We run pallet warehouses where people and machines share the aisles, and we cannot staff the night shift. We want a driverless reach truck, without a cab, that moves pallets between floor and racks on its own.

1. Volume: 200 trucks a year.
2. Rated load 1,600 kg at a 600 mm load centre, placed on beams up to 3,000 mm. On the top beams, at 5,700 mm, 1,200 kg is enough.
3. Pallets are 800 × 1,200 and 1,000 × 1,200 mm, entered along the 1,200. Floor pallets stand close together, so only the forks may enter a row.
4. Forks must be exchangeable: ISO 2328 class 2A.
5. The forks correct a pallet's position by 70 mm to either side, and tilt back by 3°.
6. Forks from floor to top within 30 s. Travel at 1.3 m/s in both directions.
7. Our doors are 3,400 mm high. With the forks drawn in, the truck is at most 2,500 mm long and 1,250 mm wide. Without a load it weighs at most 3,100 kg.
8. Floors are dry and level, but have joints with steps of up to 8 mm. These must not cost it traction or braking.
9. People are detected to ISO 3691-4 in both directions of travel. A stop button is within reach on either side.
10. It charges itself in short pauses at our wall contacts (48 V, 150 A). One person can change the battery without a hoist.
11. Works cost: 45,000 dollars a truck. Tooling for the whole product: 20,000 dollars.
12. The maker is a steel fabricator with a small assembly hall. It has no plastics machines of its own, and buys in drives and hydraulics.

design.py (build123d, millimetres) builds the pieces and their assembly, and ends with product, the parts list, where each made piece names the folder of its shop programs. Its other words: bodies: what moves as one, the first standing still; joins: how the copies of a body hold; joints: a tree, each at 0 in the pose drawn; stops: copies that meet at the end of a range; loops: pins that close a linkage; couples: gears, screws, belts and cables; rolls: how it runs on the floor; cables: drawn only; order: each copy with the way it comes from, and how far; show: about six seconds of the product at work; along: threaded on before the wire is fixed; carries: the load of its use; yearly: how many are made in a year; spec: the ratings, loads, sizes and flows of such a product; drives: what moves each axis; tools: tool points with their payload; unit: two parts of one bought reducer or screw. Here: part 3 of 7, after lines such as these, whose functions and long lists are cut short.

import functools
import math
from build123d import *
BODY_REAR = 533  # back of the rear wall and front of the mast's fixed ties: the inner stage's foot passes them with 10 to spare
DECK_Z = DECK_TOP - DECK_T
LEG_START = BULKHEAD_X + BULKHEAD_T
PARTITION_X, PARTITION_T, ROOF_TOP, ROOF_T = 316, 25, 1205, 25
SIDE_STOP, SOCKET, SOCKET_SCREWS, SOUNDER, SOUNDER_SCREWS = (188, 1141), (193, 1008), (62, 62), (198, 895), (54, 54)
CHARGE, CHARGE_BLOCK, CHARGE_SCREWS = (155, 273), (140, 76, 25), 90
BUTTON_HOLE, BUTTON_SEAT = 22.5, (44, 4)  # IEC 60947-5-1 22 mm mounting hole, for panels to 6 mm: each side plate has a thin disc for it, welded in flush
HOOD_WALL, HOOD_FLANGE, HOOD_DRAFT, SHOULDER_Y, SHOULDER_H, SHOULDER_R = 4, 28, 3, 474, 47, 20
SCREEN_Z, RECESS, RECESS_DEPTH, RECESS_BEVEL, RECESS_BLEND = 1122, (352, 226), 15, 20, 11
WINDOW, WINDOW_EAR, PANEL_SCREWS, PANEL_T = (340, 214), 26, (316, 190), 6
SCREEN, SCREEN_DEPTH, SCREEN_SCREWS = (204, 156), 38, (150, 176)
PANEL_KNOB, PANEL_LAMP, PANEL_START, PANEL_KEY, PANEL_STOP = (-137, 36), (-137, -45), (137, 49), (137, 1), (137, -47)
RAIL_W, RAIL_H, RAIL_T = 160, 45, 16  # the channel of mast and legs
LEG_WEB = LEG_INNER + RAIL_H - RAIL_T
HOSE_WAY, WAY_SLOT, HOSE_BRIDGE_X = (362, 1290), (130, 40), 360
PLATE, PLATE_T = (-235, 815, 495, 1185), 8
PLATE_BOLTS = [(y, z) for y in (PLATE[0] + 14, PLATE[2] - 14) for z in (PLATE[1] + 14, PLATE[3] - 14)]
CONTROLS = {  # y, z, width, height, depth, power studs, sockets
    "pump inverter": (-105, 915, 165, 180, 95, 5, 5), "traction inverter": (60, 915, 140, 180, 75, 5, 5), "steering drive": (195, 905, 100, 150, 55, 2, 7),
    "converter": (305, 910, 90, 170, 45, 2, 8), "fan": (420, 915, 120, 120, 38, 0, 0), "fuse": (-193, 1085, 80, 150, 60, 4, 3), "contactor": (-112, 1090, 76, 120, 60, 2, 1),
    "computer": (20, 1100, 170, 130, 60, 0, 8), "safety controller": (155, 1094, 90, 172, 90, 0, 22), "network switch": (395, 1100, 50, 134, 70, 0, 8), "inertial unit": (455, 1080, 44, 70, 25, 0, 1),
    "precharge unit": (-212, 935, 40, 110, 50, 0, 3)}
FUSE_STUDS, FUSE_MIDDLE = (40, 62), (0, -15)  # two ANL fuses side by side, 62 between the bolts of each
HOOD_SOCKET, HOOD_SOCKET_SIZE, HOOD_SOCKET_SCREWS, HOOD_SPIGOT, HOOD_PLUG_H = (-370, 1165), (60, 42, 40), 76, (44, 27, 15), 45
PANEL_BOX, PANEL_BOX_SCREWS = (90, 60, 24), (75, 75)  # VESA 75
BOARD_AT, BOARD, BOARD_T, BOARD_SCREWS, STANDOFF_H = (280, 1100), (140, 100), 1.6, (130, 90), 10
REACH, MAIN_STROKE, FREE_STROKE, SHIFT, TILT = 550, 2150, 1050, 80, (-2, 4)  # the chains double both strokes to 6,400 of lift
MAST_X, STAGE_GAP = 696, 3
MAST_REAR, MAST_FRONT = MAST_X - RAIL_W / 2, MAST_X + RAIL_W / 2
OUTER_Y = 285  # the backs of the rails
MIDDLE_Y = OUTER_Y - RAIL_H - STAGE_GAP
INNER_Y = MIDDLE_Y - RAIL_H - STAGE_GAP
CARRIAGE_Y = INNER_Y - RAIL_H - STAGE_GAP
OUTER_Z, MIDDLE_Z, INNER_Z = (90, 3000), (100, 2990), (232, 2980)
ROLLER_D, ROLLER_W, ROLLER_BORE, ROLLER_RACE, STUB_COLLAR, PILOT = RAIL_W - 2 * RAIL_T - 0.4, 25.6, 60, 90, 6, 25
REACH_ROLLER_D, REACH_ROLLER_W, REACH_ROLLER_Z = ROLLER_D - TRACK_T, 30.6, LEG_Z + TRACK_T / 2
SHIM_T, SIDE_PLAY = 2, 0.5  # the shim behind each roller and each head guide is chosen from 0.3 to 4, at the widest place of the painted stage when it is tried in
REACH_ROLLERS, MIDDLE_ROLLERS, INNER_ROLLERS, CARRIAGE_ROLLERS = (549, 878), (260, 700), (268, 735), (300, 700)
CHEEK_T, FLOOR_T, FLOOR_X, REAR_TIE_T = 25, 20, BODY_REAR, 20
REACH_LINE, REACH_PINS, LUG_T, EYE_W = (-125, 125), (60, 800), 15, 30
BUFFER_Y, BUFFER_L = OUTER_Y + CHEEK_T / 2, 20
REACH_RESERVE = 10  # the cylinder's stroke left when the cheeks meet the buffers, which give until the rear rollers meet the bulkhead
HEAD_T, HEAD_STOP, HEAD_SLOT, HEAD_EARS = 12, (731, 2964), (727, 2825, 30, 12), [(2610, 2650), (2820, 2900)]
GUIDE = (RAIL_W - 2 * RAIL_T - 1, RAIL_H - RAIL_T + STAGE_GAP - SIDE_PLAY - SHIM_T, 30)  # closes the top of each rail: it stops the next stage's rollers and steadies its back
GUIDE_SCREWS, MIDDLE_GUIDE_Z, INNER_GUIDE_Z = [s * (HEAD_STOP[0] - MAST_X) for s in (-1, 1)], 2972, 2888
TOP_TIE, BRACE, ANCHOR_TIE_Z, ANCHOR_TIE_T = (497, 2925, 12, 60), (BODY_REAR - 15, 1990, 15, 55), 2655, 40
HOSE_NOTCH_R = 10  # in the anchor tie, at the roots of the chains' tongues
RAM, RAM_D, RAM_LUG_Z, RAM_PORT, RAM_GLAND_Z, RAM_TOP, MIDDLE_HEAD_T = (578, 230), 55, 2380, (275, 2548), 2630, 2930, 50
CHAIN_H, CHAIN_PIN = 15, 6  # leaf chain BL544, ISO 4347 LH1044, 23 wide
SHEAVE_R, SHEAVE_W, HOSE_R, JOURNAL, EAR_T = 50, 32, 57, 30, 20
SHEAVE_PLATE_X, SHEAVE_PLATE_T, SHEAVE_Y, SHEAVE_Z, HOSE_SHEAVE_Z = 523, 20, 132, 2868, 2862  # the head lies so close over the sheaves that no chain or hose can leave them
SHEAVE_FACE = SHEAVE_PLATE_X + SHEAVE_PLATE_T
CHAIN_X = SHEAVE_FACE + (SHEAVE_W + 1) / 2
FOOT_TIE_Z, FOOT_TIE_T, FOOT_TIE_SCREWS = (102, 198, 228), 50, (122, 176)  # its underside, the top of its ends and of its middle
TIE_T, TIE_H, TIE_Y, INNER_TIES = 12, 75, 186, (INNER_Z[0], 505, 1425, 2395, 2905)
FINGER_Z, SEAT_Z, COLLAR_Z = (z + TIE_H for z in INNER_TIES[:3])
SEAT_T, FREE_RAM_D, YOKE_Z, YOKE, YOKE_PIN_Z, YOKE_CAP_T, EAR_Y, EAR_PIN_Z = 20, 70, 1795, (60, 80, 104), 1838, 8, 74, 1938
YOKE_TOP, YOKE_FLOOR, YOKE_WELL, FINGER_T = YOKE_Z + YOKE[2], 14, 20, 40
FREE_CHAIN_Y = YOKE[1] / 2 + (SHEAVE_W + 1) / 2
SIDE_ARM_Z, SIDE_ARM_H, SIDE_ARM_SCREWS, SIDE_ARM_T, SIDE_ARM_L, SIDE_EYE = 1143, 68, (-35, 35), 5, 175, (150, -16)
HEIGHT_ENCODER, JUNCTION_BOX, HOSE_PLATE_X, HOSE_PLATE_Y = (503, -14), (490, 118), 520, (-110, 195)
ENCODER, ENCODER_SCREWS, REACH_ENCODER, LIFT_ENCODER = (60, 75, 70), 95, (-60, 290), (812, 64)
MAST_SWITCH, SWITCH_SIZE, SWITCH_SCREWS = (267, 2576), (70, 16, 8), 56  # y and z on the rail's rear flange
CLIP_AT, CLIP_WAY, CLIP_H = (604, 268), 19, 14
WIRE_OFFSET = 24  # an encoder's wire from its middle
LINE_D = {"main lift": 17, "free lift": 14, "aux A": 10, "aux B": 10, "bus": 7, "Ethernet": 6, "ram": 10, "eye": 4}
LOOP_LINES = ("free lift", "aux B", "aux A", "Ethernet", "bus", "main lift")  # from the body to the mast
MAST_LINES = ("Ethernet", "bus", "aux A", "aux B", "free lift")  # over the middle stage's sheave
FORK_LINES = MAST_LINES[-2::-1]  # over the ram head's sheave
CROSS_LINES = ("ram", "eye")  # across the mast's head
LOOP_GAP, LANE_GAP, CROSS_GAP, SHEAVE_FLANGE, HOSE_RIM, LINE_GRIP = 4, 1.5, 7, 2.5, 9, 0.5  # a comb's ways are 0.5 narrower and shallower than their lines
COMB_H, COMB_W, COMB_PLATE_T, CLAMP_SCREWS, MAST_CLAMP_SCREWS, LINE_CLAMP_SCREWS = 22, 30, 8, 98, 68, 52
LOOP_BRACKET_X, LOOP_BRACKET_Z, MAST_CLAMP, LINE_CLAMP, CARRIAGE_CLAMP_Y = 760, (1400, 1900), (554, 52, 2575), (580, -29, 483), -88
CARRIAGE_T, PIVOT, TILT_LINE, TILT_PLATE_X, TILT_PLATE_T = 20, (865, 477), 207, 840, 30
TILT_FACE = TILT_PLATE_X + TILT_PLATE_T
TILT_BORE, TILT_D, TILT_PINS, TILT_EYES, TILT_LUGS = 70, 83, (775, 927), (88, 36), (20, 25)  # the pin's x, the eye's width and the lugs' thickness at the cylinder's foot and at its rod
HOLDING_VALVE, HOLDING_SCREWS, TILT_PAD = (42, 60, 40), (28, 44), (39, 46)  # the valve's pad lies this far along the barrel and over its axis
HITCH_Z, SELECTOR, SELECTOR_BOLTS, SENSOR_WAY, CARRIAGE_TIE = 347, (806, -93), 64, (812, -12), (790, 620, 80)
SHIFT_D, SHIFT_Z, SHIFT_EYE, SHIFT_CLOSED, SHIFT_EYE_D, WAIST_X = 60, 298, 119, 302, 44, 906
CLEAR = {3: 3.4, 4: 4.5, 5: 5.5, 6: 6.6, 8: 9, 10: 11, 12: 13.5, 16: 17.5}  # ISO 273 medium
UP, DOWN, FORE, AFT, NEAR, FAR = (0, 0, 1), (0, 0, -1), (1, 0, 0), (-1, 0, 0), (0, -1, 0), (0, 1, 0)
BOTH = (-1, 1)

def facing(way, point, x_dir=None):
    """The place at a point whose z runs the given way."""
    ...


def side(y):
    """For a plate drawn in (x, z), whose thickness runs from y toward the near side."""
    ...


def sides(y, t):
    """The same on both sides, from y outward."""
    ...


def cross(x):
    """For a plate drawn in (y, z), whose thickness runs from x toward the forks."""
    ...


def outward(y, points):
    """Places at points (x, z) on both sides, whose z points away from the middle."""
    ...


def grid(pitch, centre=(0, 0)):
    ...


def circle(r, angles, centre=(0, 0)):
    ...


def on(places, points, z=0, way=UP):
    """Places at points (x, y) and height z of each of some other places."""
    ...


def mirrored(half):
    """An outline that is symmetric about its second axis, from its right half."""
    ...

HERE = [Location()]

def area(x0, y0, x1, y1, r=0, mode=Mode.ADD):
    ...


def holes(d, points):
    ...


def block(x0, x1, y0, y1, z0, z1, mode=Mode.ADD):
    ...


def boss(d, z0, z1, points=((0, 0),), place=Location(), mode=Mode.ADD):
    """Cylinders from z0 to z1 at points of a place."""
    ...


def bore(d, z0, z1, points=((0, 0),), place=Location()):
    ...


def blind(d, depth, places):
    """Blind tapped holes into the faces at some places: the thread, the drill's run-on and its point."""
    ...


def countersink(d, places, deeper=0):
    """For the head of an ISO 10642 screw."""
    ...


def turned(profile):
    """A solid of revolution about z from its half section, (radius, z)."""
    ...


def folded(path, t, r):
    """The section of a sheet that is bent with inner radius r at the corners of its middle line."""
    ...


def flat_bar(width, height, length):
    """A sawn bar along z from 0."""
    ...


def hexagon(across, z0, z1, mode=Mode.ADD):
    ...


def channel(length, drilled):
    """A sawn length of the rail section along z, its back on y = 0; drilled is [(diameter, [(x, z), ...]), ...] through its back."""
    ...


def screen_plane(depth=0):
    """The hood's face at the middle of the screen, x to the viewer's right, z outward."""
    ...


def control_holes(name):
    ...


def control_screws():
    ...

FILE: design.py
def make_control_plate():
    """The inverters' heat sink."""
    with BuildPart() as plate:
        with BuildSketch():
            area(*PLATE, r=8)
            holes(CLEAR[8], PLATE_BOLTS)
            holes(5, [(p.position.Y, p.position.Z) for p in control_screws()])
            holes(3, grid(BOARD_SCREWS, BOARD_AT))
        extrude(amount=PLATE_T)
    return plate.part


def spread(width, count):
    return [(k - (count - 1) / 2) * (width - 10) / count for k in range(count)]


def control_studs(name):
    _, _, width, height, _, studs, _ = CONTROLS[name]
    return grid(FUSE_STUDS, FUSE_MIDDLE) if name == "fuse" else [(x, 32 - height / 2) for x in spread(width, studs)]


def control_sockets(name):
    """In rows from the top."""
    _, _, width, height, _, _, sockets = CONTROLS[name]
    row = spread(width, min(sockets, (width - 10) // 20))
    return [(row[k % len(row)], height / 2 - 32 - 23 * (k // len(row))) for k in range(sockets)]


def control_unit(name, fins=0):
    """A case on a base plate, with its power studs, keyed sockets and cooling ribs on its face."""
    width, height, depth = CONTROLS[name][2:5]
    with BuildPart() as unit:
        with BuildSketch():
            RectangleRounded(width, height, 4)
            holes(CLEAR[5], control_holes(name))
        extrude(amount=5)
        with BuildSketch():
            RectangleRounded(width - 4, height - 30, 5)
        extrude(amount=depth - 12)
        if control_studs(name):
            boss(14, depth - 12, depth, control_studs(name))
        if control_sockets(name):
            with BuildSketch(Plane.XY.offset(depth - 12)):
                for x, y in control_sockets(name):
                    Polygon((x - 8, y - 9), (x + 8, y - 9), (x + 8, y + 5), (x + 4, y + 9), (x - 8, y + 9), align=None)
                for x in spread(width, fins):
                    area(x - 1.5, 46 - height / 2, x + 1.5, control_sockets(name)[-1][1] - 16)
            extrude(amount=12)
    return unit.part


def make_fuse_block():
    depth = CONTROLS["fuse"][4]
    with BuildPart() as fuses:
        add(control_unit("fuse"))
        for s in BOTH:
            with Locations((s * FUSE_STUDS[0] / 2, FUSE_MIDDLE[1], depth - 12)):
                Box(22, FUSE_STUDS[1] + 19, 2, align=(Align.CENTER, Align.CENTER, Align.MIN))
                Box(22, 32, 9, align=(Align.CENTER, Align.CENTER, Align.MIN))
    return fuses.part


def make_fan():
    width, _, depth = CONTROLS["fan"][2:5]
    with BuildPart() as fan:
        with BuildSketch():
            RectangleRounded(width, width, 6)
            holes(CLEAR[5], control_holes("fan"))
        extrude(amount=5)
        boss(width - 2, 5, depth)
        bore(width - 8, 3, depth)
        boss(44, 3, depth - 4)
        with Locations((0, 0, depth / 2)), PolarLocations(37, 7):
            Box(34, 26, 1.5, rotation=(40, 0, 0))
        block(-25, 25, -width / 2, -width / 2 + 10, 8, depth - 5, Mode.SUBTRACT)  # blows along the plate
    return fan.part


def make_valve_board():
    with BuildPart() as board:
        with BuildSketch():
            RectangleRounded(*BOARD, 3)
            holes(3.2, grid(BOARD_SCREWS))
        extrude(amount=BOARD_T)
    return board.part


def make_standoff():
    with BuildPart() as standoff:
        hexagon(5.5, 0, STANDOFF_H)
        boss(3, -6, 0)
        bore(3, STANDOFF_H - 7, STANDOFF_H)
    return standoff.part


def make_encoder():
    """A draw-wire encoder on its base plate at z = 0, with ears along x."""
    width, length, height = ENCODER
    with BuildPart() as encoder:
        with BuildSketch():
            RectangleRounded(ENCODER_SCREWS + 14, 30, 4)
            holes(CLEAR[5], circle(ENCODER_SCREWS / 2, (0, 180)))
        extrude(amount=4)
        with BuildSketch():
            RectangleRounded(length, width, 6)
        extrude(amount=height)
    return encoder.part


# ---------------------------------------------------------------- buttons, sockets and screen

NECK_L = 18


def operator(collar, head, rise):
    """The front part of a 22 mm button, lamp or switch; the panel's face is z = 0."""
    with BuildPart() as part:
        boss(22, -NECK_L, 0)
        boss(collar, 0, 0.45 * rise)
        boss(head, 0.45 * rise, rise)
        fillet(part.edges().group_by(Axis.Z)[-1], min(0.3 * rise, 6))
    return part.part


def make_key_switch():
    with BuildPart() as switch:
        add(operator(29, 26, 14))
        block(-2, 2, -11, 11, 14, 30)
    return switch.part


def make_contact_block():
    """Screws onto an operator's neck from behind; the panel's back is z = 0."""
    with BuildPart() as contacts:
        boss(30, -16, 0)
        block(-15, 15, -19, 19, -46, -16)
        bore(22, -16, 0)
    return contacts.part


def make_charging_socket():
    with BuildPart() as socket:
        with BuildSketch():
            RectangleRounded(SOCKET_SCREWS[0] + 16, SOCKET_SCREWS[1] + 16, 6)
            holes(CLEAR[5], grid(SOCKET_SCREWS))
        extrude(amount=6)
        boss(50, -40, 0)
        boss(58, 6, 20)
    return socket.part


def make_socket_cap():
    with BuildPart() as cap:
        boss(68, 8, 36)
        fillet(cap.edges().group_by(Axis.Z)[-1], 5)
        block(-16, 16, 30, 40, 6, 30)  # hinge
        block(-18, 18, -42, -30, 14, 32)  # catch
        bore(58.4, 8, 20)
    return cap.part


def make_charging_contacts():
    length, height, depth = CHARGE_BLOCK
    points = circle(CHARGE_SCREWS / 2, (0, 180))
    with BuildPart() as contacts:
        block(-length / 2, length / 2, -height / 2, height / 2, 0, depth)
        chamfer(contacts.edges().group_by(Axis.Z)[-1], 6)
        bore(CLEAR[6], 0, depth, points)
        bore(11, depth - 10, depth, points)
    return contacts.part


def make_sounder():
    with BuildPart() as sounder:
        with BuildSketch():
            RectangleRounded(SOUNDER_SCREWS[0] + 14, SOUNDER_SCREWS[1] + 14, 6)
            holes(CLEAR[4], grid(SOUNDER_SCREWS))
        extrude(amount=3)
        boss(66, 0, 30)
        bore(60, 0, 4)
    return sounder.part


def panel_at(point=(0, 0), depth=0):
    return Location(screen_plane(RECESS_DEPTH + HOOD_WALL + depth)) * Pos(*point)


PANEL_BUTTONS = [PANEL_KNOB, PANEL_LAMP, PANEL_START, PANEL_KEY, PANEL_STOP]

def make_screen_panel():
    with BuildPart() as panel:
        with BuildSketch():
            RectangleRounded(*RECESS, 10)
            RectangleRounded(SCREEN[0] + 2, SCREEN[1] + 2, 6, mode=Mode.SUBTRACT)
            holes(BUTTON_HOLE, PANEL_BUTTONS)
            holes(5, grid(PANEL_SCREWS))
            holes(4, grid(SCREEN_SCREWS))
        extrude(amount=PANEL_T)
    return panel.part


def make_touch_screen():
    """Flush in the panel, whose back is z = 0."""
    with BuildPart() as screen:
        with BuildSketch():
            RectangleRounded(*SCREEN, 5)
        extrude(amount=PANEL_T)
        with BuildSketch():
            RectangleRounded(SCREEN[0] + 8, SCREEN_SCREWS[1] + 14, 5)
            holes(CLEAR[4], grid(SCREEN_SCREWS))
        extrude(amount=-2.5)
        block(-SCREEN[0] / 2, SCREEN[0] / 2, -SCREEN[1] / 2, SCREEN[1] / 2, -SCREEN_DEPTH, -2.5)
        bore(4, -SCREEN_DEPTH, 10 - SCREEN_DEPTH, grid(PANEL_BOX_SCREWS))
    return screen.part


PANEL_BOX_AT = panel_at(depth=PANEL_T + SCREEN_DEPTH) * facing(DOWN, (0, 0, 0))  # y is down
HOOD_SOCKET_AT, HOOD_SOCKET_HOLES = facing(AFT, (PARTITION_X, *HOOD_SOCKET)), circle(HOOD_SOCKET_SCREWS / 2, (0, 180))


def make_panel_box():
    """On the screen's back: it gathers the leads of screen and buttons into the hood's one cable."""
    with BuildPart() as box:
        with BuildSketch():
            RectangleRounded(PANEL_BOX[0], PANEL_BOX[0], 5)
            holes(CLEAR[4], grid(PANEL_BOX_SCREWS))
        extrude(amount=3)
        with BuildSketch():
            RectangleRounded(*PANEL_BOX[:2], 5)
        extrude(amount=PANEL_BOX[2])
    return box.part


def hood_spigot(grow=0):
    """One cut corner keys it."""
    with BuildSketch() as section:
        Rectangle(HOOD_SPIGOT[0], HOOD_SPIGOT[1] + grow)
        chamfer(section.vertices().sort_by_distance((*HOOD_SPIGOT[:2], 0))[0], 6)
    return section.sketch


def make_hood_socket():
    """On the partition; its sprung contacts grip the plug."""
    length, width, height = HOOD_SOCKET_SIZE
    with BuildPart() as housing:
        with BuildSketch():
            RectangleRounded(HOOD_SOCKET_SCREWS + 14, width, 5)
            holes(CLEAR[5], HOOD_SOCKET_HOLES)
        extrude(amount=4)
        with BuildSketch():
            RectangleRounded(length, width, 5)
        extrude(amount=height)
        extrude(Plane.XY.offset(height) * hood_spigot(), amount=HOOD_SPIGOT[2], dir=DOWN, mode=Mode.SUBTRACT)
    return housing.part


def make_hood_plug():
    with BuildPart() as plug:
        with BuildSketch():
            RectangleRounded(*HOOD_SOCKET_SIZE[:2], 5)
        extrude(amount=HOOD_PLUG_H - 12)
        boss(22, 0, HOOD_PLUG_H)  # cable gland
        extrude(hood_spigot(0.04), amount=HOOD_SPIGOT[2] - 1, dir=DOWN)
    return plug.part


# ---------------------------------------------------------------- reach carriage and outer mast

FLOOR_Z = OUTER_Z[0] - FLOOR_T
RAMS = [(RAM[0], s * RAM[1]) for s in BOTH]
FIXED_ANCHORS = [(CHAIN_X, s * (SHEAVE_Y - SHEAVE_R)) for s in BOTH]
STAGE_ANCHORS = [(CHAIN_X, s * (SHEAVE_Y + SHEAVE_R)) for s in BOTH]
SEAT_ANCHORS = [(MAST_X - SHEAVE_R, s * FREE_CHAIN_Y) for s in BOTH]
CARRIAGE_ANCHORS = [(MAST_X + SHEAVE_R, s * FREE_CHAIN_Y) for s in BOTH]
SWITCH_AT, SWITCH_HOLES = facing(AFT, (MAST_REAR, -MAST_SWITCH[0], MAST_SWITCH[1]), UP), circle(SWITCH_SCREWS / 2, (0, 180))
CLIPS = [facing(DOWN, (CLIP_AT[0], s * CLIP_AT[1], RAM_LUG_Z), (0, s, 0)) for s in BOTH]
REACH_LUGS = [side(REACH_LINE[0] - EYE_W / 2 - 0.5), side(REACH_LINE[0] + EYE_W / 2 + 0.5 + LUG_T)]


def rails(y, z):
    return [Pos(MAST_X, -y, z), Location((MAST_X, y, z), (0, 0, 180))]


def make_outer_rail():
    """Drilled to both sides of its middle, so that it serves left and right."""
    z = OUTER_Z[0]
    with BuildPart() as rail:
        add(channel(OUTER_Z[1] - z, [(CLEAR[12], [(x, HEAD_STOP[1] - z) for x in GUIDE_SCREWS]), (8, [(x, SIDE_ARM_Z - z) for x in SIDE_ARM_SCREWS])]))
        blind(4, 9, on([facing((s, 0, 0), (s * RAIL_W / 2, OUTER_Y - MAST_SWITCH[0], MAST_SWITCH[1] - z), UP) for s in BOTH], SWITCH_HOLES))
    return rail.part


def make_mast_switch():
    """Sees the magnet on the middle rail while the main lift is down."""
    length, width, t = SWITCH_SIZE
    with BuildPart() as switch:
        with BuildSketch():
            RectangleRounded(length, width, 3)
            holes(CLEAR[4], SWITCH_HOLES)
        extrude(amount=t)
        bore(6, t - 1, t)  # its lamp
    return switch.part


GUIDE_SEATS = [(OUTER_Y, HEAD_STOP[1]), (MIDDLE_Y, MIDDLE_GUIDE_Z), (INNER_Y, INNER_GUIDE_Z)]


def guides(off, t):
    """For plates that stand this far off the webs inside each pair of rails; y is up."""
    return [place * Pos(MAST_X, z) for y, z in GUIDE_SEATS for place in sides(y - RAIL_T - off - t, t)]


def make_head_guide():
    width, thickness, height = GUIDE
    with BuildPart() as guide:
        with BuildSketch():
            Rectangle(width, height)
            holes(12, [(x, 0) for x in GUIDE_SCREWS])
        extrude(amount=thickness)
    return guide.part


def make_guide_shim():
    """Hangs on a head guide's screws, and lifts out when they are slackened."""
    width, _, height = GUIDE
    with BuildPart() as shim:
        with BuildSketch():
            Rectangle(width, height)
            with Locations(*[(x, -height / 2) for x in GUIDE_SCREWS]):
                SlotCenterToCenter(height, CLEAR[12], rotation=90, mode=Mode.SUBTRACT)
        extrude(amount=SHIM_T)
    return shim.part


def make_cheek():
    """A side of the reach carriage; it runs up the outer rail as its stiffener."""
    rear = LEG_START + BUFFER_L
    with BuildPart() as cheek:
        with BuildSketch():
            Polygon((rear, FLOOR_Z), (900, FLOOR_Z), (930, 105), (930, 225), (875, 300), (875, 395), (MAST_FRONT, 400), (MAST_FRONT, 1060), (MAST_REAR + 10, 1060),
                    (BODY_REAR + 10, 440), (BODY_REAR + 10, DECK_Z - 8), (rear, DECK_Z - 8), align=None)
            holes(PILOT, [(x, REACH_ROLLER_Z) for x in REACH_ROLLERS])
        extrude(amount=CHEEK_T)
    return cheek.part


def make_mast_floor():
    """Rails and side rams stand on it."""
    with BuildPart() as floor:
        with BuildSketch():
            area(FLOOR_X, -OUTER_Y, MAST_FRONT, OUTER_Y)
            area(MAST_FRONT, REACH_LINE[0] - 40, REACH_PINS[1] + 30, REACH_LINE[0] + 40)
            holes(CLEAR[16], RAMS)
        extrude(amount=FLOOR_T)
    return floor.part


def make_rear_tie():
    with BuildPart() as tie:
        with BuildSketch():
            area(-OUTER_Y, FLOOR_Z, OUTER_Y, DECK_Z - 8)
            area(REACH_LINE[0] - 42, 0, REACH_LINE[0] + 90, REACH_LINE[1] + 42, r=15, mode=Mode.SUBTRACT)
        extrude(amount=REAR_TIE_T)
    return tie.part


def make_rod_lug():
    x, z = REACH_PINS[1], REACH_LINE[1]
    with BuildPart() as lug:
        with BuildSketch():
            Polygon((x - 36, OUTER_Z[0]), (x + 30, OUTER_Z[0]), (x + 30, z + 14), (x + 14, z + 30), (x - 20, z + 30), (x - 36, z + 14), align=None)
            holes(25, [(x, z)])
        extrude(amount=LUG_T)
    return lug.part


def make_head_plate():
    with BuildPart() as plate:
        with BuildSketch() as outline:
            Polygon((522, 2640), (MAST_FRONT - 10, 2604), (MAST_FRONT - 10, OUTER_Z[1]), (487, OUTER_Z[1]), (487, 2850), align=None)
            fillet(outline.vertices().filter_by(lambda v: v.X < MAST_REAR), 14)
            for low, high in HEAD_EARS:
                area(MAST_FRONT - 25, low, MAST_FRONT - 3, high, r=5)
            holes(CLEAR[12], [HEAD_STOP])
            with Locations(HEAD_SLOT[:2]):
                SlotOverall(*HEAD_SLOT[2:], mode=Mode.SUBTRACT)  # for a plug weld to the rail
        extrude(amount=HEAD_T)
    return plate.part


def make_brace_arm():
    """Carries the brace round the side ram, behind the moving stages."""
    x, z, t, h = BRACE
    with BuildPart() as arm:
        with BuildSketch():
            Polygon((x, z), (x + 74, z), (x + 74, z + h), (715, 2140), (735, 2078), (762, 2082), (762, 2180), (745, 2210), (715, 2210), (x, z + 2 * h), align=None)
        extrude(amount=CHEEK_T)
    return arm.part


HEIGHT_ENCODER_AT = facing(DOWN, (*HEIGHT_ENCODER, ANCHOR_TIE_Z), FAR)
JUNCTION_AT = facing(DOWN, (*JUNCTION_BOX, ANCHOR_TIE_Z), FAR)
JUNCTION_SCREWS, JUNCTION_SOCKETS = circle(52, (0, 180)), [(x, z) for z in (70, 40) for x in (-26, 0, 26)]


def make_anchor_tie():
    """The outer mast's upper cross member, with a tongue for each main chain."""
    half = [(463, 200), (522, OUTER_Y), (RAM[0] - 16, OUTER_Y), (RAM[0] - 16, OUTER_Y - 20), (BODY_REAR, OUTER_Y - 50)]
    with BuildPart() as tie:
        with BuildSketch():
            Polygon(*half, *[(x, -y) for x, y in reversed(half)], align=None)
            for x, y in FIXED_ANCHORS:
                area(BODY_REAR - 10, y - 15, x + 20, y + 15, r=6)
            for s in BOTH:  # ways for the hoses
                area(BODY_REAR - 12, s * (HOSE_R - 13), BODY_REAR + 2 * HOSE_NOTCH_R, s * (HOSE_R + 10), r=HOSE_NOTCH_R, mode=Mode.SUBTRACT)
            holes(CLEAR[16], FIXED_ANCHORS)
            area(HEIGHT_ENCODER[0] + WIRE_OFFSET - 6, HEIGHT_ENCODER[1] - 10, BODY_REAR + 10, HEIGHT_ENCODER[1] + 10, r=6, mode=Mode.SUBTRACT)  # way for the encoder's wire
        extrude(amount=ANCHOR_TIE_T)
        blind(5, 14, on(HERE, circle(ENCODER_SCREWS / 2, (90, 270), HEIGHT_ENCODER) + circle(JUNCTION_SCREWS[0][0], (90, 270), JUNCTION_BOX), 0, DOWN))
    return tie.part


def lanes(lines, gap):
    """The middles of lines that lie side by side, from the middle of their row."""
    widths = [LINE_D[line] + gap for line in lines]
    return {line: sum(widths[:k]) + widths[k] / 2 - sum(widths) / 2 for k, line in enumerate(lines)}


LOOP_LANES, MAST_LANES, FORK_LANES, CROSS_LANES = lanes(LOOP_LINES, LOOP_GAP), lanes(MAST_LINES, LANE_GAP), lanes(FORK_LINES, LANE_GAP), lanes(CROSS_LINES, CROSS_GAP)
CLAMP_HOLES, MAST_CLAMP_HOLES, LINE_CLAMP_HOLES = (circle(span / 2, (0, 180)) for span in (CLAMP_SCREWS, MAST_CLAMP_SCREWS, LINE_CLAMP_SCREWS))
BRACE_AT = facing(FAR, (BRACE[0] + BRACE[2] / 2, -OUTER_Y, BRACE[1] + BRACE[3] / 2))
LOOP_CLAMPS = [facing(AFT, (LOOP_BRACKET_X, HOSE_WAY[0], z)) for z in LOOP_BRACKET_Z]
MAST_CLAMP_AT = facing(FAR, MAST_CLAMP)
CROSS_Z = RAM_PORT[1] - CROSS_LANES["ram"]
HOSE_PLATES = [facing(AFT, (HOSE_PLATE_X, y, CROSS_Z), UP) for y in HOSE_PLATE_Y]


def make_loop_bracket():
    """Stands off the far outer rail: the loop from the body hangs beside the mast, clear of all that rises."""
    with BuildPart() as bracket:
        with BuildSketch():
            area(OUTER_Y - HOSE_WAY[0], -COMB_W / 2 - 5, CLAMP_SCREWS / 2 + 10, COMB_W / 2 + 5)
            holes(6, CLAMP_HOLES)
        extrude(amount=COMB_PLATE_T)
    return bracket.part


def make_comb_plate():
    """Hangs from the anchor tie and holds the fixed end of the lines that run over the mast; y is up."""
    half, top = MAST_CLAMP_SCREWS / 2 + 6, ANCHOR_TIE_Z - MAST_CLAMP[2]
    with BuildPart() as plate:
        with BuildSketch():
            Polygon((-half, -COMB_W / 2), (half, -COMB_W / 2), (half, COMB_W / 2), (-half + 7, top), (-half - 36, top), (-half, COMB_W / 2), align=None)
            holes(6, MAST_CLAMP_HOLES)
        extrude(amount=COMB_PLATE_T)
    return plate.part


def make_hose_plate():
    """Hangs from the anchor tie; x is up."""
    with BuildPart() as plate:
        with BuildSketch():
            area(-CLAMP_SCREWS / 2 - 12, -40, ANCHOR_TIE_Z - CROSS_Z, 40)
            holes(6, CLAMP_HOLES)
        extrude(amount=COMB_PLATE_T)
    return plate.part


def make_hose_tee():
    """Shares the lift line between the side rams."""
    with BuildPart() as tee:
        block(-CLAMP_SCREWS / 2 - 8, CLAMP_SCREWS / 2 + 8, -22, 22, 0, 22)
        block(-32, 18, -22, 22, 22, 52)
        bore(CLEAR[6], 0, 22, CLAMP_HOLES)
    return tee.part


HOSE_BRIDGE_AT, HOSE_BRIDGE_H = facing(UP, (HOSE_BRIDGE_X, HOSE_WAY[0], ROOF_TOP), FAR), HOSE_WAY[1] - 6 - ROOF_TOP
BODY_CLAMP = HOSE_BRIDGE_AT * Pos(0, 0, HOSE_BRIDGE_H)


def make_hose_bridge():
    """On the roof: its comb takes the pull of the hanging loop off valves and plugs."""
    with BuildPart() as bridge:
        add(flat_bar(120, 20, HOSE_BRIDGE_H))
        blind(6, 12, on(HERE, CLAMP_HOLES, HOSE_BRIDGE_H))
    return bridge.part


def comb(ways, screws):
    """A comb along x that squeezes each line against the face it is screwed to."""
    with BuildPart() as clamp:
        block(screws[1][0] - 6, screws[0][0] + 6, -COMB_W / 2, COMB_W / 2, 0, COMB_H)
        for line, x in ways.items():
            width = LINE_D[line] - LINE_GRIP
            block(x - width / 2, x + width / 2, -COMB_W / 2, COMB_W / 2, 0, width / 2, Mode.SUBTRACT)
            bore(width, -COMB_W / 2, COMB_W / 2, [(x, width / 2)], side(0))
        bore(CLEAR[6], 0, COMB_H, screws)
    return clamp.part


def make_junction_box():
    with BuildPart() as box:
        with BuildSketch():
            RectangleRounded(118, 30, 4)
            holes(CLEAR[5], JUNCTION_SCREWS)
        extrude(amount=4)
        with BuildSketch():
            RectangleRounded(88, 44, 6)
        extrude(amount=88)
        boss(14, 0, 32, JUNCTION_SOCKETS, side(0))  # M12 sockets
    return box.part


def make_ram_lug():
    """Holds the top of a side ram's tube."""
    x, y = RAM
    with BuildPart() as lug:
        with BuildSketch():
            Polygon((x - 37, y - 20), (MAST_REAR - 2, y - 20), (MAST_REAR - 2, OUTER_Y - RAIL_H), (MAST_REAR, OUTER_Y - RAIL_H), (MAST_REAR, y + 50), (x + 12, y + 40), (x - 20, y + 38), (x - 37, y + 18), align=None)
            holes(RAM_D + 0.6, [RAM])
            holes(5, [CLIP_AT])
        extrude(amount=LUG_T)
    return lug.part


def make_cable_clip():
    with BuildPart() as clip:
        with BuildSketch():
            area(-7, -8, CLIP_WAY + 7, 8, r=4)
            holes(CLEAR[5], [(0, 0)])
            holes(LINE_D["eye"], [(CLIP_WAY, 0)])
        extrude(amount=CLIP_H)
    return clip.part


SIDE_ARM_PATH = [(-MAST_X + MAST_REAR + 25, SIDE_ARM_T / 2), (RAIL_W / 2 - SIDE_ARM_T / 2, SIDE_ARM_T / 2), (RAIL_W / 2 - SIDE_ARM_T / 2, SIDE_ARM_L)]
SIDE_ARMS = [facing(DOWN, (MAST_X, -OUTER_Y, SIDE_ARM_Z)), Pos(MAST_X, OUTER_Y, SIDE_ARM_Z)]
SIDE_EYES = [(SIDE_EYE[0], s * SIDE_EYE[1]) for s in BOTH]


def make_side_arm():
    """Holds a photo eye that looks for a load standing out to the side."""
    with BuildPart() as arm:
        extrude(folded(SIDE_ARM_PATH, SIDE_ARM_T, SIDE_ARM_T), amount=SIDE_ARM_H / 2, both=True)
        bore(CLEAR[8], -SIDE_ARM_T, 0, [(x, 0) for x in SIDE_ARM_SCREWS], side(0))
        bore(12, 0, RAIL_W, SIDE_EYES, cross(0))
    return arm.part


def make_photo_eye():
    with BuildPart() as eye:
        block(-11, 11, -11, 11, 0, 14)
        boss(12, -10, 0)
    return eye.part


def stub_profile(stand):
    """Pilot, collar and journal; the collar's back is z = 0, and the roller stands this far off it, on its shim."""
    r, collar = ROLLER_BORE / 2 + 0.01, stand - SHIM_T
    return [(0, -14), (PILOT / 2 - 1.1, -14), (PILOT / 2 - 0.1, -13), (PILOT / 2 - 0.1, 0), (34, 0), (34, collar), (r, collar), (r, stand + 18), (r - 1, stand + 19), (0, stand + 19)]


REACH_COLLAR = LEG_WEB - 0.4 - REACH_ROLLER_W - OUTER_Y - CHEEK_T


def roller_hub(width):
    """The inner ring of a sealed combined bearing."""
    r = ROLLER_RACE / 2
    return turned([(ROLLER_BORE / 2, 1), (ROLLER_BORE / 2 + 1, 0), (r, 0), (r, 8), (r + 3, 12), (r, 16), (r, width - 1), (20, width - 1), (18, width), (0, width), (0, 22), (ROLLER_BORE / 2, 22)])


def roller(d, width):
    """Its outer ring, which runs between the rail's flanges."""
    r, race = d / 2, ROLLER_RACE / 2 + 0.05
    return turned([(race, 0.5), (r - 1, 0.5), (r, 1.5), (r, width - 2.5), (r - 1, width - 1.5), (race, width - 1.5), (race, 16), (race + 3, 12), (race, 8)])


CIRCLIP_GROOVES = {25: (23.9, 1.3), 30: (28.6, 1.6)}  # DIN 471: diameter and width


def clevis_pin_profile(d, grip, seat):
    """Head below z = 0, a seat that is tight in the first lug, the groove for a DIN 471 circlip past the grip."""
    r, groove, end = d / 2 - 0.04, CIRCLIP_GROOVES[d][0] / 2, grip + 0.4 + CIRCLIP_GROOVES[d][1]
    neck = [(d / 2 + 0.02, 0), (d / 2 + 0.02, seat - 1), (r, seat)]
    return [(0, -5), (r + 3.5, -5), (r + 4, -4.5), (r + 4, 0), *neck, (r, grip + 0.4), (groove, grip + 0.4), (groove, end), (r, end), (r, grip + 4), (r - 1, grip + 5), (0, grip + 5)]


REACH_GRIP = EYE_W + 1 + 2 * LUG_T


# ---------------------------------------------------------------- cylinders, along z

def tube(outside, inside, rod, start, base, travel, piston, end):
    """A cylinder's tube with its base and gland; the piston stops on both."""
    top = start + base + travel + piston
    return turned([(0, start), (outside / 2, start), (outside / 2, end - 2), (outside / 2 - 2, end), (rod / 2 + 0.05, end), (rod / 2 + 0.05, top), (inside / 2, top), (inside / 2, start + base), (0, start + base)])


def piston_rod(inside, rod, start, piston, end):
    return turned([(0, start), (inside / 2 - 0.05, start), (inside / 2 - 0.05, start + piston), (rod / 2, start + piston), (rod / 2, end), (0, end)])


def eye(z, neck, outside, pin, width):
    """An eye on the axis at z, its pin along y; its neck runs to z + neck."""
    boss(outside, -width / 2, width / 2, [(0, z)], side(0))
    block(-0.35 * outside, 0.35 * outside, -width / 2, width / 2, z, z + neck)
    bore(pin, -width, width, [(0, z)], side(0))


REACH_CLOSED = REACH_PINS[1] - REACH_PINS[0]
REACH_PORTS = (42, 665)  # in the base and in the gland, past the piston's travel


def make_reach_barrel():
    with BuildPart() as barrel:
        add(tube(60, 50, 30, 30, 21, REACH + REACH_RESERVE, 40, REACH_CLOSED - REACH_RESERVE - 41))
        eye(0, 31, 50, 25, EYE_W)
        boss(22, -48, -26, [(0, z) for z in REACH_PORTS], side(0))
    return barrel.part


def make_reach_rod():
    with BuildPart() as rod:
        add(piston_rod(50, 30, 51 + REACH_RESERVE, 40, REACH_CLOSED - 38))
        eye(REACH_CLOSED, -39, 50, 25, EYE_W)
    return rod.part


def make_side_ram_barrel():
    with BuildPart() as barrel:
        add(tube(RAM_D, 48, 45, 0, 30, MAIN_STROKE, 50, RAM_GLAND_Z - OUTER_Z[0]))
        boss(16, -44, 0)
        boss(24, 24, RAM_PORT[0] - RAM[1] + 8, [(0, RAM_PORT[1] - OUTER_Z[0])], side(0))  # banjo port with a hose-burst valve
        bore(10, RAM_PORT[0] - RAM[1] + 3, RAM_PORT[0] - RAM[1] + 8, [(0, RAM_PORT[1] - OUTER_Z[0])], side(0))  # its bolt's socket
    return barrel.part


def make_side_ram_rod():
    with BuildPart() as rod:
        add(piston_rod(48, 45, 30, 50, RAM_TOP - OUTER_Z[0]))
        bore(12, RAM_TOP - OUTER_Z[0] - 28, RAM_TOP - OUTER_Z[0])
    return rod.part


FREE_RAM_Z = SEAT_Z + SEAT_T


def make_free_ram_barrel():
    with BuildPart() as barrel:
        add(tube(FREE_RAM_D, 60, 50, 0, 25, FREE_STROKE, 40, YOKE_Z - FREE_RAM_Z - 25))
        boss(16, -44, 0)
    return barrel.part


def make_free_ram_rod():
    with BuildPart() as rod:
        add(piston_rod(60, 50, 25, 40, YOKE_Z - FREE_RAM_Z))
        bore(12, YOKE_Z - FREE_RAM_Z - 28, YOKE_Z - FREE_RAM_Z)
    return rod.part


TILT_BACK, TILT_STROKE, TILT_LENGTH = 11, 32, TILT_PINS[1] - TILT_PINS[0]
TILT_AT, HOLDING_AT = facing(FORE, (TILT_PINS[0], 0, TILT_LINE), UP), Pos(TILT_PINS[0] + TILT_PAD[0], 0, TILT_LINE + TILT_PAD[1])
PAD_HOLES = on([TILT_AT.inverse() * HOLDING_AT], grid(HOLDING_SCREWS))


def make_tilt_barrel():
    """Its foot's pin lies on z = 0, and x is up. Both ports open in the pad under the holding valve; a steel pipe leads on to the rod side."""
    (length, width, _), (along, rise) = HOLDING_VALVE, TILT_PAD
    with BuildPart() as barrel:
        block(0, rise, -width / 2, width / 2, along - length / 2, along + length / 2)
        bore(TILT_BORE, 0, TILT_LENGTH)
        add(tube(TILT_D, TILT_BORE, 32, 18, 12, TILT_STROKE, 24, 107))
        eye(0, 19, 48, JOURNAL, TILT_EYES[0])
        boss(8, along, 96, [(TILT_D / 2, 0)])
        for place in PAD_HOLES:
            bore(6, -12, 0, place=place)
    return barrel.part


def make_tilt_rod():
    with BuildPart() as rod:
        add(piston_rod(TILT_BORE, 32, 30 + TILT_BACK, 24, TILT_LENGTH - 27))
        eye(TILT_LENGTH, -28, 52, JOURNAL, TILT_EYES[1])
    return rod.part


def make_holding_valve():
    """Two counterbalance cartridges shut the oil in both ends of the tilt cylinder until the other line is pressed."""
    length, width, height = HOLDING_VALVE
    with BuildPart() as valve:
        add(flat_bar(*HOLDING_VALVE))
        boss(18, -width / 2 - 38, 0, [(s * length / 4, height / 2) for s in BOTH], side(0))
        bore(CLEAR[6], 0, height, grid(HOLDING_SCREWS))
    return valve.part


SHIFT_PORTS = (38, 246)  # in the base and in the gland, past the piston's travel


def make_shift_barrel():
    with BuildPart() as barrel:
        add(tube(SHIFT_D, 50, 25, 30, 18, 2 * SHIFT, 28, SHIFT_CLOSED - 44))
        eye(0, 31, SHIFT_EYE_D, 25, EYE_W)
        boss(16, SHIFT_D / 2 - 4, SHIFT_D / 2 + 5, [(0, z) for z in SHIFT_PORTS], Rot(0, 0, 225) * side(0))
    return barrel.part


def make_shift_rod():
    with BuildPart() as rod:
        add(piston_rod(50, 25, 48 + SHIFT, 28, SHIFT_CLOSED + SHIFT - 32))
        eye(SHIFT_CLOSED + SHIFT, -33, SHIFT_EYE_D, 25, EYE_W)
    return rod.part


# ---------------------------------------------------------------- middle and inner stage

def stage_rail(span, guide_z, drilled):
    """With the countersunk holes of its head guide."""
    seats = [(x, guide_z - span[0]) for x in GUIDE_SCREWS]
    with BuildPart() as rail:
        add(channel(span[1] - span[0], [(CLEAR[12], seats), *[(d, [(0, z - span[0]) for z in heights]) for d, heights in drilled]]))
        countersink(12, on([side(0)], seats))
    return rail.part


def make_middle_rail():
    return stage_rail(MIDDLE_Z, MIDDLE_GUIDE_Z, [(PILOT, MIDDLE_ROLLERS), (CLEAR[16], FOOT_TIE_SCREWS)])


def make_middle_head():
    """The side rams push under it."""
    half = [(SHEAVE_PLATE_X - 4, MIDDLE_Y - 30), (RAM[0] - 26, RAM[1] + 24), (MAST_REAR - 18, RAM[1] + 24), (MAST_REAR, MIDDLE_Y), (MAST_REAR, MIDDLE_Y - RAIL_H), (MAST_REAR - TIE_T - 3, MIDDLE_Y - RAIL_H)]
    with BuildPart() as head:
        with BuildSketch():
            Polygon(*half, *[(x, -y) for x, y in reversed(half)], align=None)
            holes(CLEAR[12], RAMS)
        extrude(amount=MIDDLE_HEAD_T)
    return head.part


SHEAVE_PLATE_Z = SHEAVE_Z - 43


def make_sheave_plate():
    """A screw from its lower edge passes through each chain sheave's pin."""
    with BuildPart() as plate:
        with BuildSketch():
            Polygon(*mirrored([(SHEAVE_Y + 38, SHEAVE_PLATE_Z), (SHEAVE_Y + 72, RAM_TOP)]), align=None)
            holes(JOURNAL, [(s * SHEAVE_Y, SHEAVE_Z) for s in BOTH])
            holes(PILOT, [(0, HOSE_SHEAVE_Z)])
        extrude(amount=SHEAVE_PLATE_T)
        bore(8, -SHEAVE_Z, -SHEAVE_PLATE_Z, [(s * SHEAVE_Y, SHEAVE_PLATE_T / 2) for s in BOTH], side(0))
    return plate.part


def make_sheave_cheek():
    """Carries the other end of a main sheave's pin."""
    with BuildPart() as cheek:
        with BuildSketch():
            Polygon(*mirrored([(16, -32), (32, -16), (46, RAM_TOP - SHEAVE_Z)]), align=None)
            holes(JOURNAL, [(0, 0)])
        extrude(amount=SHEAVE_PLATE_T)
    return cheek.part


def make_foot_tie():
    """Stands on edge between the middle rails, arched over the reach cylinder; screwed in after the inner stage has gone in from below."""
    (low, end, high), y = FOOT_TIE_Z, MIDDLE_Y - RAIL_T
    with BuildPart() as tie:
        with BuildSketch():
            Polygon(*mirrored([(y, low), (y, end), (INNER_Y + 2, end), (INNER_Y - 12, high)]), align=None)
            area(REACH_LINE[0] - 38, 0, REACH_LINE[0] + 94, REACH_LINE[1] + 38, r=15, mode=Mode.SUBTRACT)
        extrude(amount=FOOT_TIE_T)
        blind(16, 32, [facing((s, 0, 0), (s * y, z, FOOT_TIE_T / 2)) for s in BOTH for z in FOOT_TIE_SCREWS])
    return tie.part


def make_inner_rail():
    return stage_rail(INNER_Z, INNER_GUIDE_Z, [(PILOT, INNER_ROLLERS)])


def make_finger_plate():
    """The main chains pull on its two outer fingers; a comb's plate stands on the third."""
    x, y = STAGE_ANCHORS[1]
    half = [(MAST_REAR, TIE_Y), (x + 24, TIE_Y), (x, y + 16), (x - 16, y + 16), (x - 16, y - 18), (MAST_REAR - TIE_T, y - 50)]
    with BuildPart() as plate:
        with BuildSketch():
            Polygon(*half, *[(u, -v) for u, v in reversed(half)], align=None)
            area(x - 16, LINE_CLAMP[1] - 6, MAST_REAR, LINE_CLAMP[1] + COMB_PLATE_T + 6)
            holes(CLEAR[16], STAGE_ANCHORS)
        extrude(amount=FINGER_T)
    return plate.part


def sheave_width(lines):
    return sum(LINE_D[line] + LANE_GAP for line in lines) - LANE_GAP + 2 * SHEAVE_FLANGE


HOSE_SHEAVE_W, FORK_SHEAVE_W = sheave_width(MAST_LINES), sheave_width(FORK_LINES)
MAST_LANE_X, FORK_LANE_Y = SHEAVE_FACE + (HOSE_SHEAVE_W + 1) / 2, -EAR_Y - (FORK_SHEAVE_W + 1) / 2
LINE_PLATE_END = LINE_CLAMP[2] - FINGER_Z - FINGER_T
LINE_CLAMPS = [facing(NEAR, LINE_CLAMP, AFT), facing(FORE, (MAST_REAR + COMB_PLATE_T, FORK_LANE_Y, SEAT_Z - LINE_PLATE_END), NEAR)]  # at the foot of the fall from each hose sheave; y is down


def make_line_plate():
    """Holds a comb on the inner stage: one stands on the finger plate, one hangs under the ram seat."""
    with BuildPart() as plate:
        with BuildSketch():
            area(-LINE_CLAMP_SCREWS / 2 - 5, -COMB_W / 2, LINE_CLAMP_SCREWS / 2 + 5, LINE_PLATE_END)
            holes(6, LINE_CLAMP_HOLES)
        extrude(amount=COMB_PLATE_T)
    return plate.part


def tie_shelf(half):
    """The outline of a plate that lies on a tie and reaches forward between the rails."""
    half = [(MAST_REAR - TIE_T, TIE_Y), (MAST_REAR, TIE_Y), *half]
    Polygon(*half, *[(x, -y) for x, y in reversed(half)], align=None)


def make_ram_seat():
    with BuildPart() as seat:
        with BuildSketch():
            tie_shelf([(MAST_REAR, 117), (MAST_X - 16, 117), (MAST_X + 24, 45), (MAST_X + 38, 28)])
            holes(CLEAR[16], [(MAST_X, 0), *SEAT_ANCHORS])
            area(MAST_REAR + 4, -125, MAST_X - HOSE_R + 4, -EAR_Y, mode=Mode.SUBTRACT)  # way for the hoses
        extrude(amount=SEAT_T)
    return seat.part


def make_seat_gusset():
    with BuildPart() as gusset:
        with BuildSketch():
            Polygon((MAST_REAR, INNER_Z[0]), (MAST_REAR + 25, INNER_Z[0]), (MAST_X + 24, SEAT_Z - 30), (MAST_X + 24, SEAT_Z), (MAST_REAR, SEAT_Z), align=None)
        extrude(amount=LUG_T)
    return gusset.part


def make_ram_collar():
    with BuildPart() as collar:
        with BuildSketch():
            tie_shelf([(MAST_REAR, 44), (MAST_X, 44)])
            with Locations((MAST_X, 0)):
                Circle(44)
            holes(FREE_RAM_D + 0.6, [(MAST_X, 0)])
        extrude(amount=LUG_T)
    return collar.part

def make_yoke():
    """The free-lift ram's head. Its screw lies in a well under the sheaves' pin, which a second screw locks from the front."""
    with BuildPart() as yoke:
        add(flat_bar(*YOKE))
        bore(CLEAR[12], 0, YOKE_FLOOR)
        bore(YOKE_WELL, YOKE_FLOOR, YOKE[2])
        bore(JOURNAL, -YOKE[1], YOKE[1], [(0, YOKE_PIN_Z - YOKE_Z)], side(0))
        bore(8, 0, YOKE[0], [(0, YOKE_PIN_Z - YOKE_Z)], cross(0))
    return yoke.part


def make_yoke_cap():
    """Lies on the yoke, keeps the chains on their sheaves and carries the hose sheave's ear; the lift encoder's wire hangs from its finger."""
    with BuildPart() as cap:
        with BuildSketch():
            RectangleRounded(YOKE[0] + 10, 2 * EAR_Y, 4)
            area(0, LIFT_ENCODER[1] - 10, LIFT_ENCODER[0] - WIRE_OFFSET - MAST_X + 8, EAR_Y, r=4)
            holes(YOKE_WELL, [(0, 0)])
        extrude(amount=YOKE_CAP_T)
    return cap.part


HOSE_GUARD = HOSE_R + HOSE_RIM + 7  # a shoulder screw across the sheave's rim keeps the lines in


def make_yoke_ear():
    rise = EAR_PIN_Z - YOKE_TOP - YOKE_CAP_T
    with BuildPart() as ear:
        with BuildSketch():
            Polygon(*mirrored([(YOKE[0] / 2, -rise), (YOKE[0] / 2, 10), (12, HOSE_GUARD + 12)]), align=None)
            holes(PILOT, [(0, 0)])
            holes(8, [(0, HOSE_GUARD)])
        extrude(amount=EAR_T)
    return ear.part


PIN_R = JOURNAL / 2 - 0.015
SHEAVE_PIN_L = 2 * SHEAVE_PLATE_T + SHEAVE_W + 1
THRUST_WASHER, RETAINER_T, YOKE_STUD = (32, 54, 1.5), 6, (16, 29, 25)  # ISO 6525; each stud's diameter, length and length of thread
YOKE_JOURNAL_L = YOKE[1] + 2 * (SHEAVE_W + 1 + THRUST_WASHER[2])
YOKE_PIN_L, STUD_FILLET = YOKE_JOURNAL_L + 2 * YOKE_STUD[1], 0.8


def pin_profile(r, length, lead_in=1, stud=None):
    """The same from both ends; with a stud on each, the journal lies between their shoulders."""
    start = stud[1] if stud else 0
    tip = [(stud[0] / 2 - 1.5, 0), (stud[0] / 2, 1.5), (stud[0] / 2, start)] if stud else []
    half = [(0, 0), *tip, (r - lead_in, start), (r, start + lead_in)]
    return [*half, *[(u, length - z) for u, z in reversed(half)]]


def grease_way(end, depth):
    """From a nipple in a pin's end to the middle of its bearing, and out at the side, where the pin is not stressed."""
    bore(6, -8, 0, place=end)
    bore(5, -depth - 3, 0, place=end)
    bore(3, 0, JOURNAL, [(0, -depth)], end * cross(0))


def make_sheave_pin():
    """Lies in sheave plate and cheek; y is up."""
    with BuildPart() as pin:
        add(turned(pin_profile(PIN_R, SHEAVE_PIN_L)))
        grease_way(Pos(0, 0, SHEAVE_PIN_L), SHEAVE_PIN_L / 2)
        bore(CLEAR[8], -JOURNAL, JOURNAL, [(0, SHEAVE_PLATE_T / 2)], side(0))
    return pin.part


def make_yoke_pin():
    """Runs through the yoke and carries a chain sheave on each end; y is up."""
    with BuildPart() as pin:
        add(turned(pin_profile(PIN_R, YOKE_PIN_L, stud=YOKE_STUD)))
        fillet(pin.edges().filter_by(GeomType.CIRCLE).filter_by(lambda edge: math.isclose(2 * edge.radius, YOKE_STUD[0])).sort_by(Axis.Z)[1:-1], STUD_FILLET)
        for end in (facing(DOWN, (0, 0, 0)), Pos(0, 0, YOKE_PIN_L)):
            grease_way(end, YOKE_PIN_L / 2 - FREE_CHAIN_Y)
        bore(CLEAR[8], -JOURNAL, JOURNAL, [(0, YOKE_PIN_L / 2)], cross(0))
    return pin.part


def make_sheave_retainer():
    """A lock nut clamps it on the yoke pin's shoulder; it covers the sheave's hub and takes the chain's side thrust through a lined washer."""
    with BuildPart() as retainer:
        with BuildSketch():
            Circle(THRUST_WASHER[1] / 2)
            holes(YOKE_STUD[0] + 2, [(0, 0)])
        extrude(amount=RETAINER_T)
    return retainer.part


def hose_pin_profile():
    """A spigot that is pressed in up to z = 0, the journal and the head."""
    spigot, top = PILOT / 2 + 0.02, FORK_SHEAVE_W + 1
    return [(0, -EAR_T), (spigot - 1, -EAR_T), (spigot, 1 - EAR_T), (spigot, 0), (PIN_R, 0), (PIN_R, top), (20, top), (20, top + 3), (19, top + 4), (0, top + 4)]


def hose_grooves(lines):
    """Each line has its own groove, as (from, to, radius), and all run at one pitch radius."""
    middle = sheave_width(lines) / 2
    return [(middle + z - LINE_D[line] / 2, middle + z + LINE_D[line] / 2, HOSE_R - LINE_D[line] / 2) for line, z in lanes(lines, LANE_GAP).items()]


def hose_sheave_profile(lines):
    """The wider one is counterbored for its pin's head."""
    width, rim, r = sheave_width(lines), HOSE_R + HOSE_RIM, JOURNAL / 2 + 0.1
    tread = [point for a, b, root in hose_grooves(lines) for point in ((HOSE_R, a), (root, a), (root, b), (HOSE_R, b))]
    hub = [(21, width), (21, FORK_SHEAVE_W), (r, FORK_SHEAVE_W)] if width > FORK_SHEAVE_W else [(r, width)]
    return [(r, 0), (rim, 0), (rim, SHEAVE_FLANGE), *tread[1:-1], (rim, width - SHEAVE_FLANGE), (rim, width), *hub]


NEEDLE = (JOURNAL, 37, 26)  # drawn cup HK 3026, greased through its pin
TREAD_R = SHEAVE_R - CHAIN_H / 2
SHEAVE_PROFILE = [(NEEDLE[1] / 2 + 0.5, 0), (SHEAVE_R + 5, 0), (SHEAVE_R + 5, 4), (TREAD_R, 4), (TREAD_R, SHEAVE_W - 4), (SHEAVE_R + 5, SHEAVE_W - 4), (SHEAVE_R + 5, SHEAVE_W),
                  (NEEDLE[1] / 2 + 0.5, SHEAVE_W), (NEEDLE[1] / 2 - 0.03, SHEAVE_W - 0.5), (NEEDLE[1] / 2 - 0.03, 0.5)]
MAIN_PINS = [facing(FORE, (SHEAVE_FACE, s * SHEAVE_Y, SHEAVE_Z)) for s in BOTH]
FREE_PINS = outward(YOKE[1] / 2, [(MAST_X, YOKE_PIN_Z)])
HOSE_PINS = [facing(FORE, (SHEAVE_FACE, 0, HOSE_SHEAVE_Z)), facing(NEAR, (MAST_X, -EAR_Y, EAR_PIN_Z))]
TAKE_UP, ANCHOR_STUD = 25, 90  # an anchor is drawn in between its two nuts as the chain wears
ANCHOR_H = TAKE_UP + 56
ANCHOR_PIN = ANCHOR_H - 10


def make_chain_anchor():
    """A threaded clevis for leaf chain, with its pin in place; its plate's top is z = 0."""
    with BuildPart() as anchor:
        block(-11, 11, -14, 14, TAKE_UP, ANCHOR_H)
        for s in BOTH:  # the chain's leaves lie in two slots
            block(-11, 11, s * 2.5, s * 8, ANCHOR_H - 26, ANCHOR_H, Mode.SUBTRACT)
        boss(CHAIN_PIN, -15.5, 15.5, [(0, ANCHOR_PIN)], side(0))
        boss(16, TAKE_UP - ANCHOR_STUD, TAKE_UP)
    return anchor.part


# ---------------------------------------------------------------- fork carriage, tilt frame and slider

def make_carriage_plate():
    (x, z), rear, low, top = PIVOT, MAST_X - 40, TILT_LINE - 60, CARRIAGE_ROLLERS[1] + 55
    with BuildPart() as plate:
        with BuildSketch():
            Polygon((rear, low + 105), (785, low + 105), (TILT_PLATE_X - 5, low + 65), (TILT_PLATE_X - 5, low), (TILT_FACE, low), (TILT_FACE, z - 45), (x + 32, z - 10), (x + 32, z + 25), (MAST_FRONT + 20, top), (rear, top), align=None)
            holes(PILOT, [(MAST_X, h) for h in CARRIAGE_ROLLERS])
            holes(JOURNAL, [PIVOT])
        extrude(amount=CARRIAGE_T)
    return plate.part


CARRIAGE_INSIDE = CARRIAGE_Y - CARRIAGE_T


def make_hitch_plate():
    """The free-lift chains pull on it; it is notched to pass the ram."""
    half = [(TILT_FACE - 8, CARRIAGE_INSIDE), (MAST_X + 33, CARRIAGE_INSIDE), (MAST_X + 33, 38), (MAST_X + 50, 28)]
    with BuildPart() as plate:
        with BuildSketch():
            Polygon(*half, *[(x, -y) for x, y in reversed(half)], align=None)
            holes(CLEAR[16], CARRIAGE_ANCHORS)
            holes(6, circle(SELECTOR_BOLTS / 2, (0, 180), SELECTOR))
            holes(20, [SENSOR_WAY, SELECTOR])
            holes(5, circle(ENCODER_SCREWS / 2, (90, 270), LIFT_ENCODER))
        extrude(amount=SEAT_T)
    return plate.part


def make_tilt_plate():
    """The tilt cylinder swings in its window."""
    half, low = TILT_EYES[0] / 2 + 2, TILT_LINE - 60
    with BuildPart() as plate:
        with BuildSketch():
            area(-CARRIAGE_INSIDE, low, CARRIAGE_INSIDE, HITCH_Z)
            Polygon((-42, low), (-25, low - 14), (25, low - 14), (42, low), align=None)  # deepens the web under the window, between the keepers' paths
            area(-half, TILT_LINE - half, half, TILT_LINE + TILT_PAD[1] + 6, r=30, mode=Mode.SUBTRACT)
        extrude(amount=TILT_PLATE_T)
    return plate.part


def make_barrel_lug():
    """Two of these on the tilt plate's back are the clevis of the cylinder's foot."""
    x, z = TILT_PINS[0], TILT_LINE
    with BuildPart() as lug:
        with BuildSketch() as outline:
            Polygon((x - 32, z - 30), (TILT_PLATE_X, z - 52), (TILT_PLATE_X, z + 52), (x - 32, z + 30), align=None)
            fillet(outline.vertices().group_by(Axis.X)[0], 25)
            holes(JOURNAL, [(x, z)])
        extrude(amount=TILT_LUGS[0])
    return lug.part


CARRIAGE_TIE_AT = facing(FAR, (CARRIAGE_TIE[0] + CARRIAGE_T / 2, -CARRIAGE_INSIDE, CARRIAGE_TIE[1]))
MODULE_AT, MODULE_HOLES = facing(FORE, (CARRIAGE_TIE[0] + CARRIAGE_T, 0, CARRIAGE_TIE[1])), circle(74, (0, 180))
MODULE_SOCKETS = [20 * k - 50 for k in range(6)]
CARRIAGE_CLAMP = facing(AFT, (CARRIAGE_TIE[0], CARRIAGE_CLAMP_Y, CARRIAGE_TIE[1]), NEAR)


def make_carriage_tie():
    with BuildPart() as tie:
        add(flat_bar(CARRIAGE_T, CARRIAGE_TIE[2], 2 * CARRIAGE_INSIDE))
        blind(5, 10, on([CARRIAGE_TIE_AT.inverse() * MODULE_AT], MODULE_HOLES))
        blind(6, 10, on([CARRIAGE_TIE_AT.inverse() * CARRIAGE_CLAMP], LINE_CLAMP_HOLES))
    return tie.part
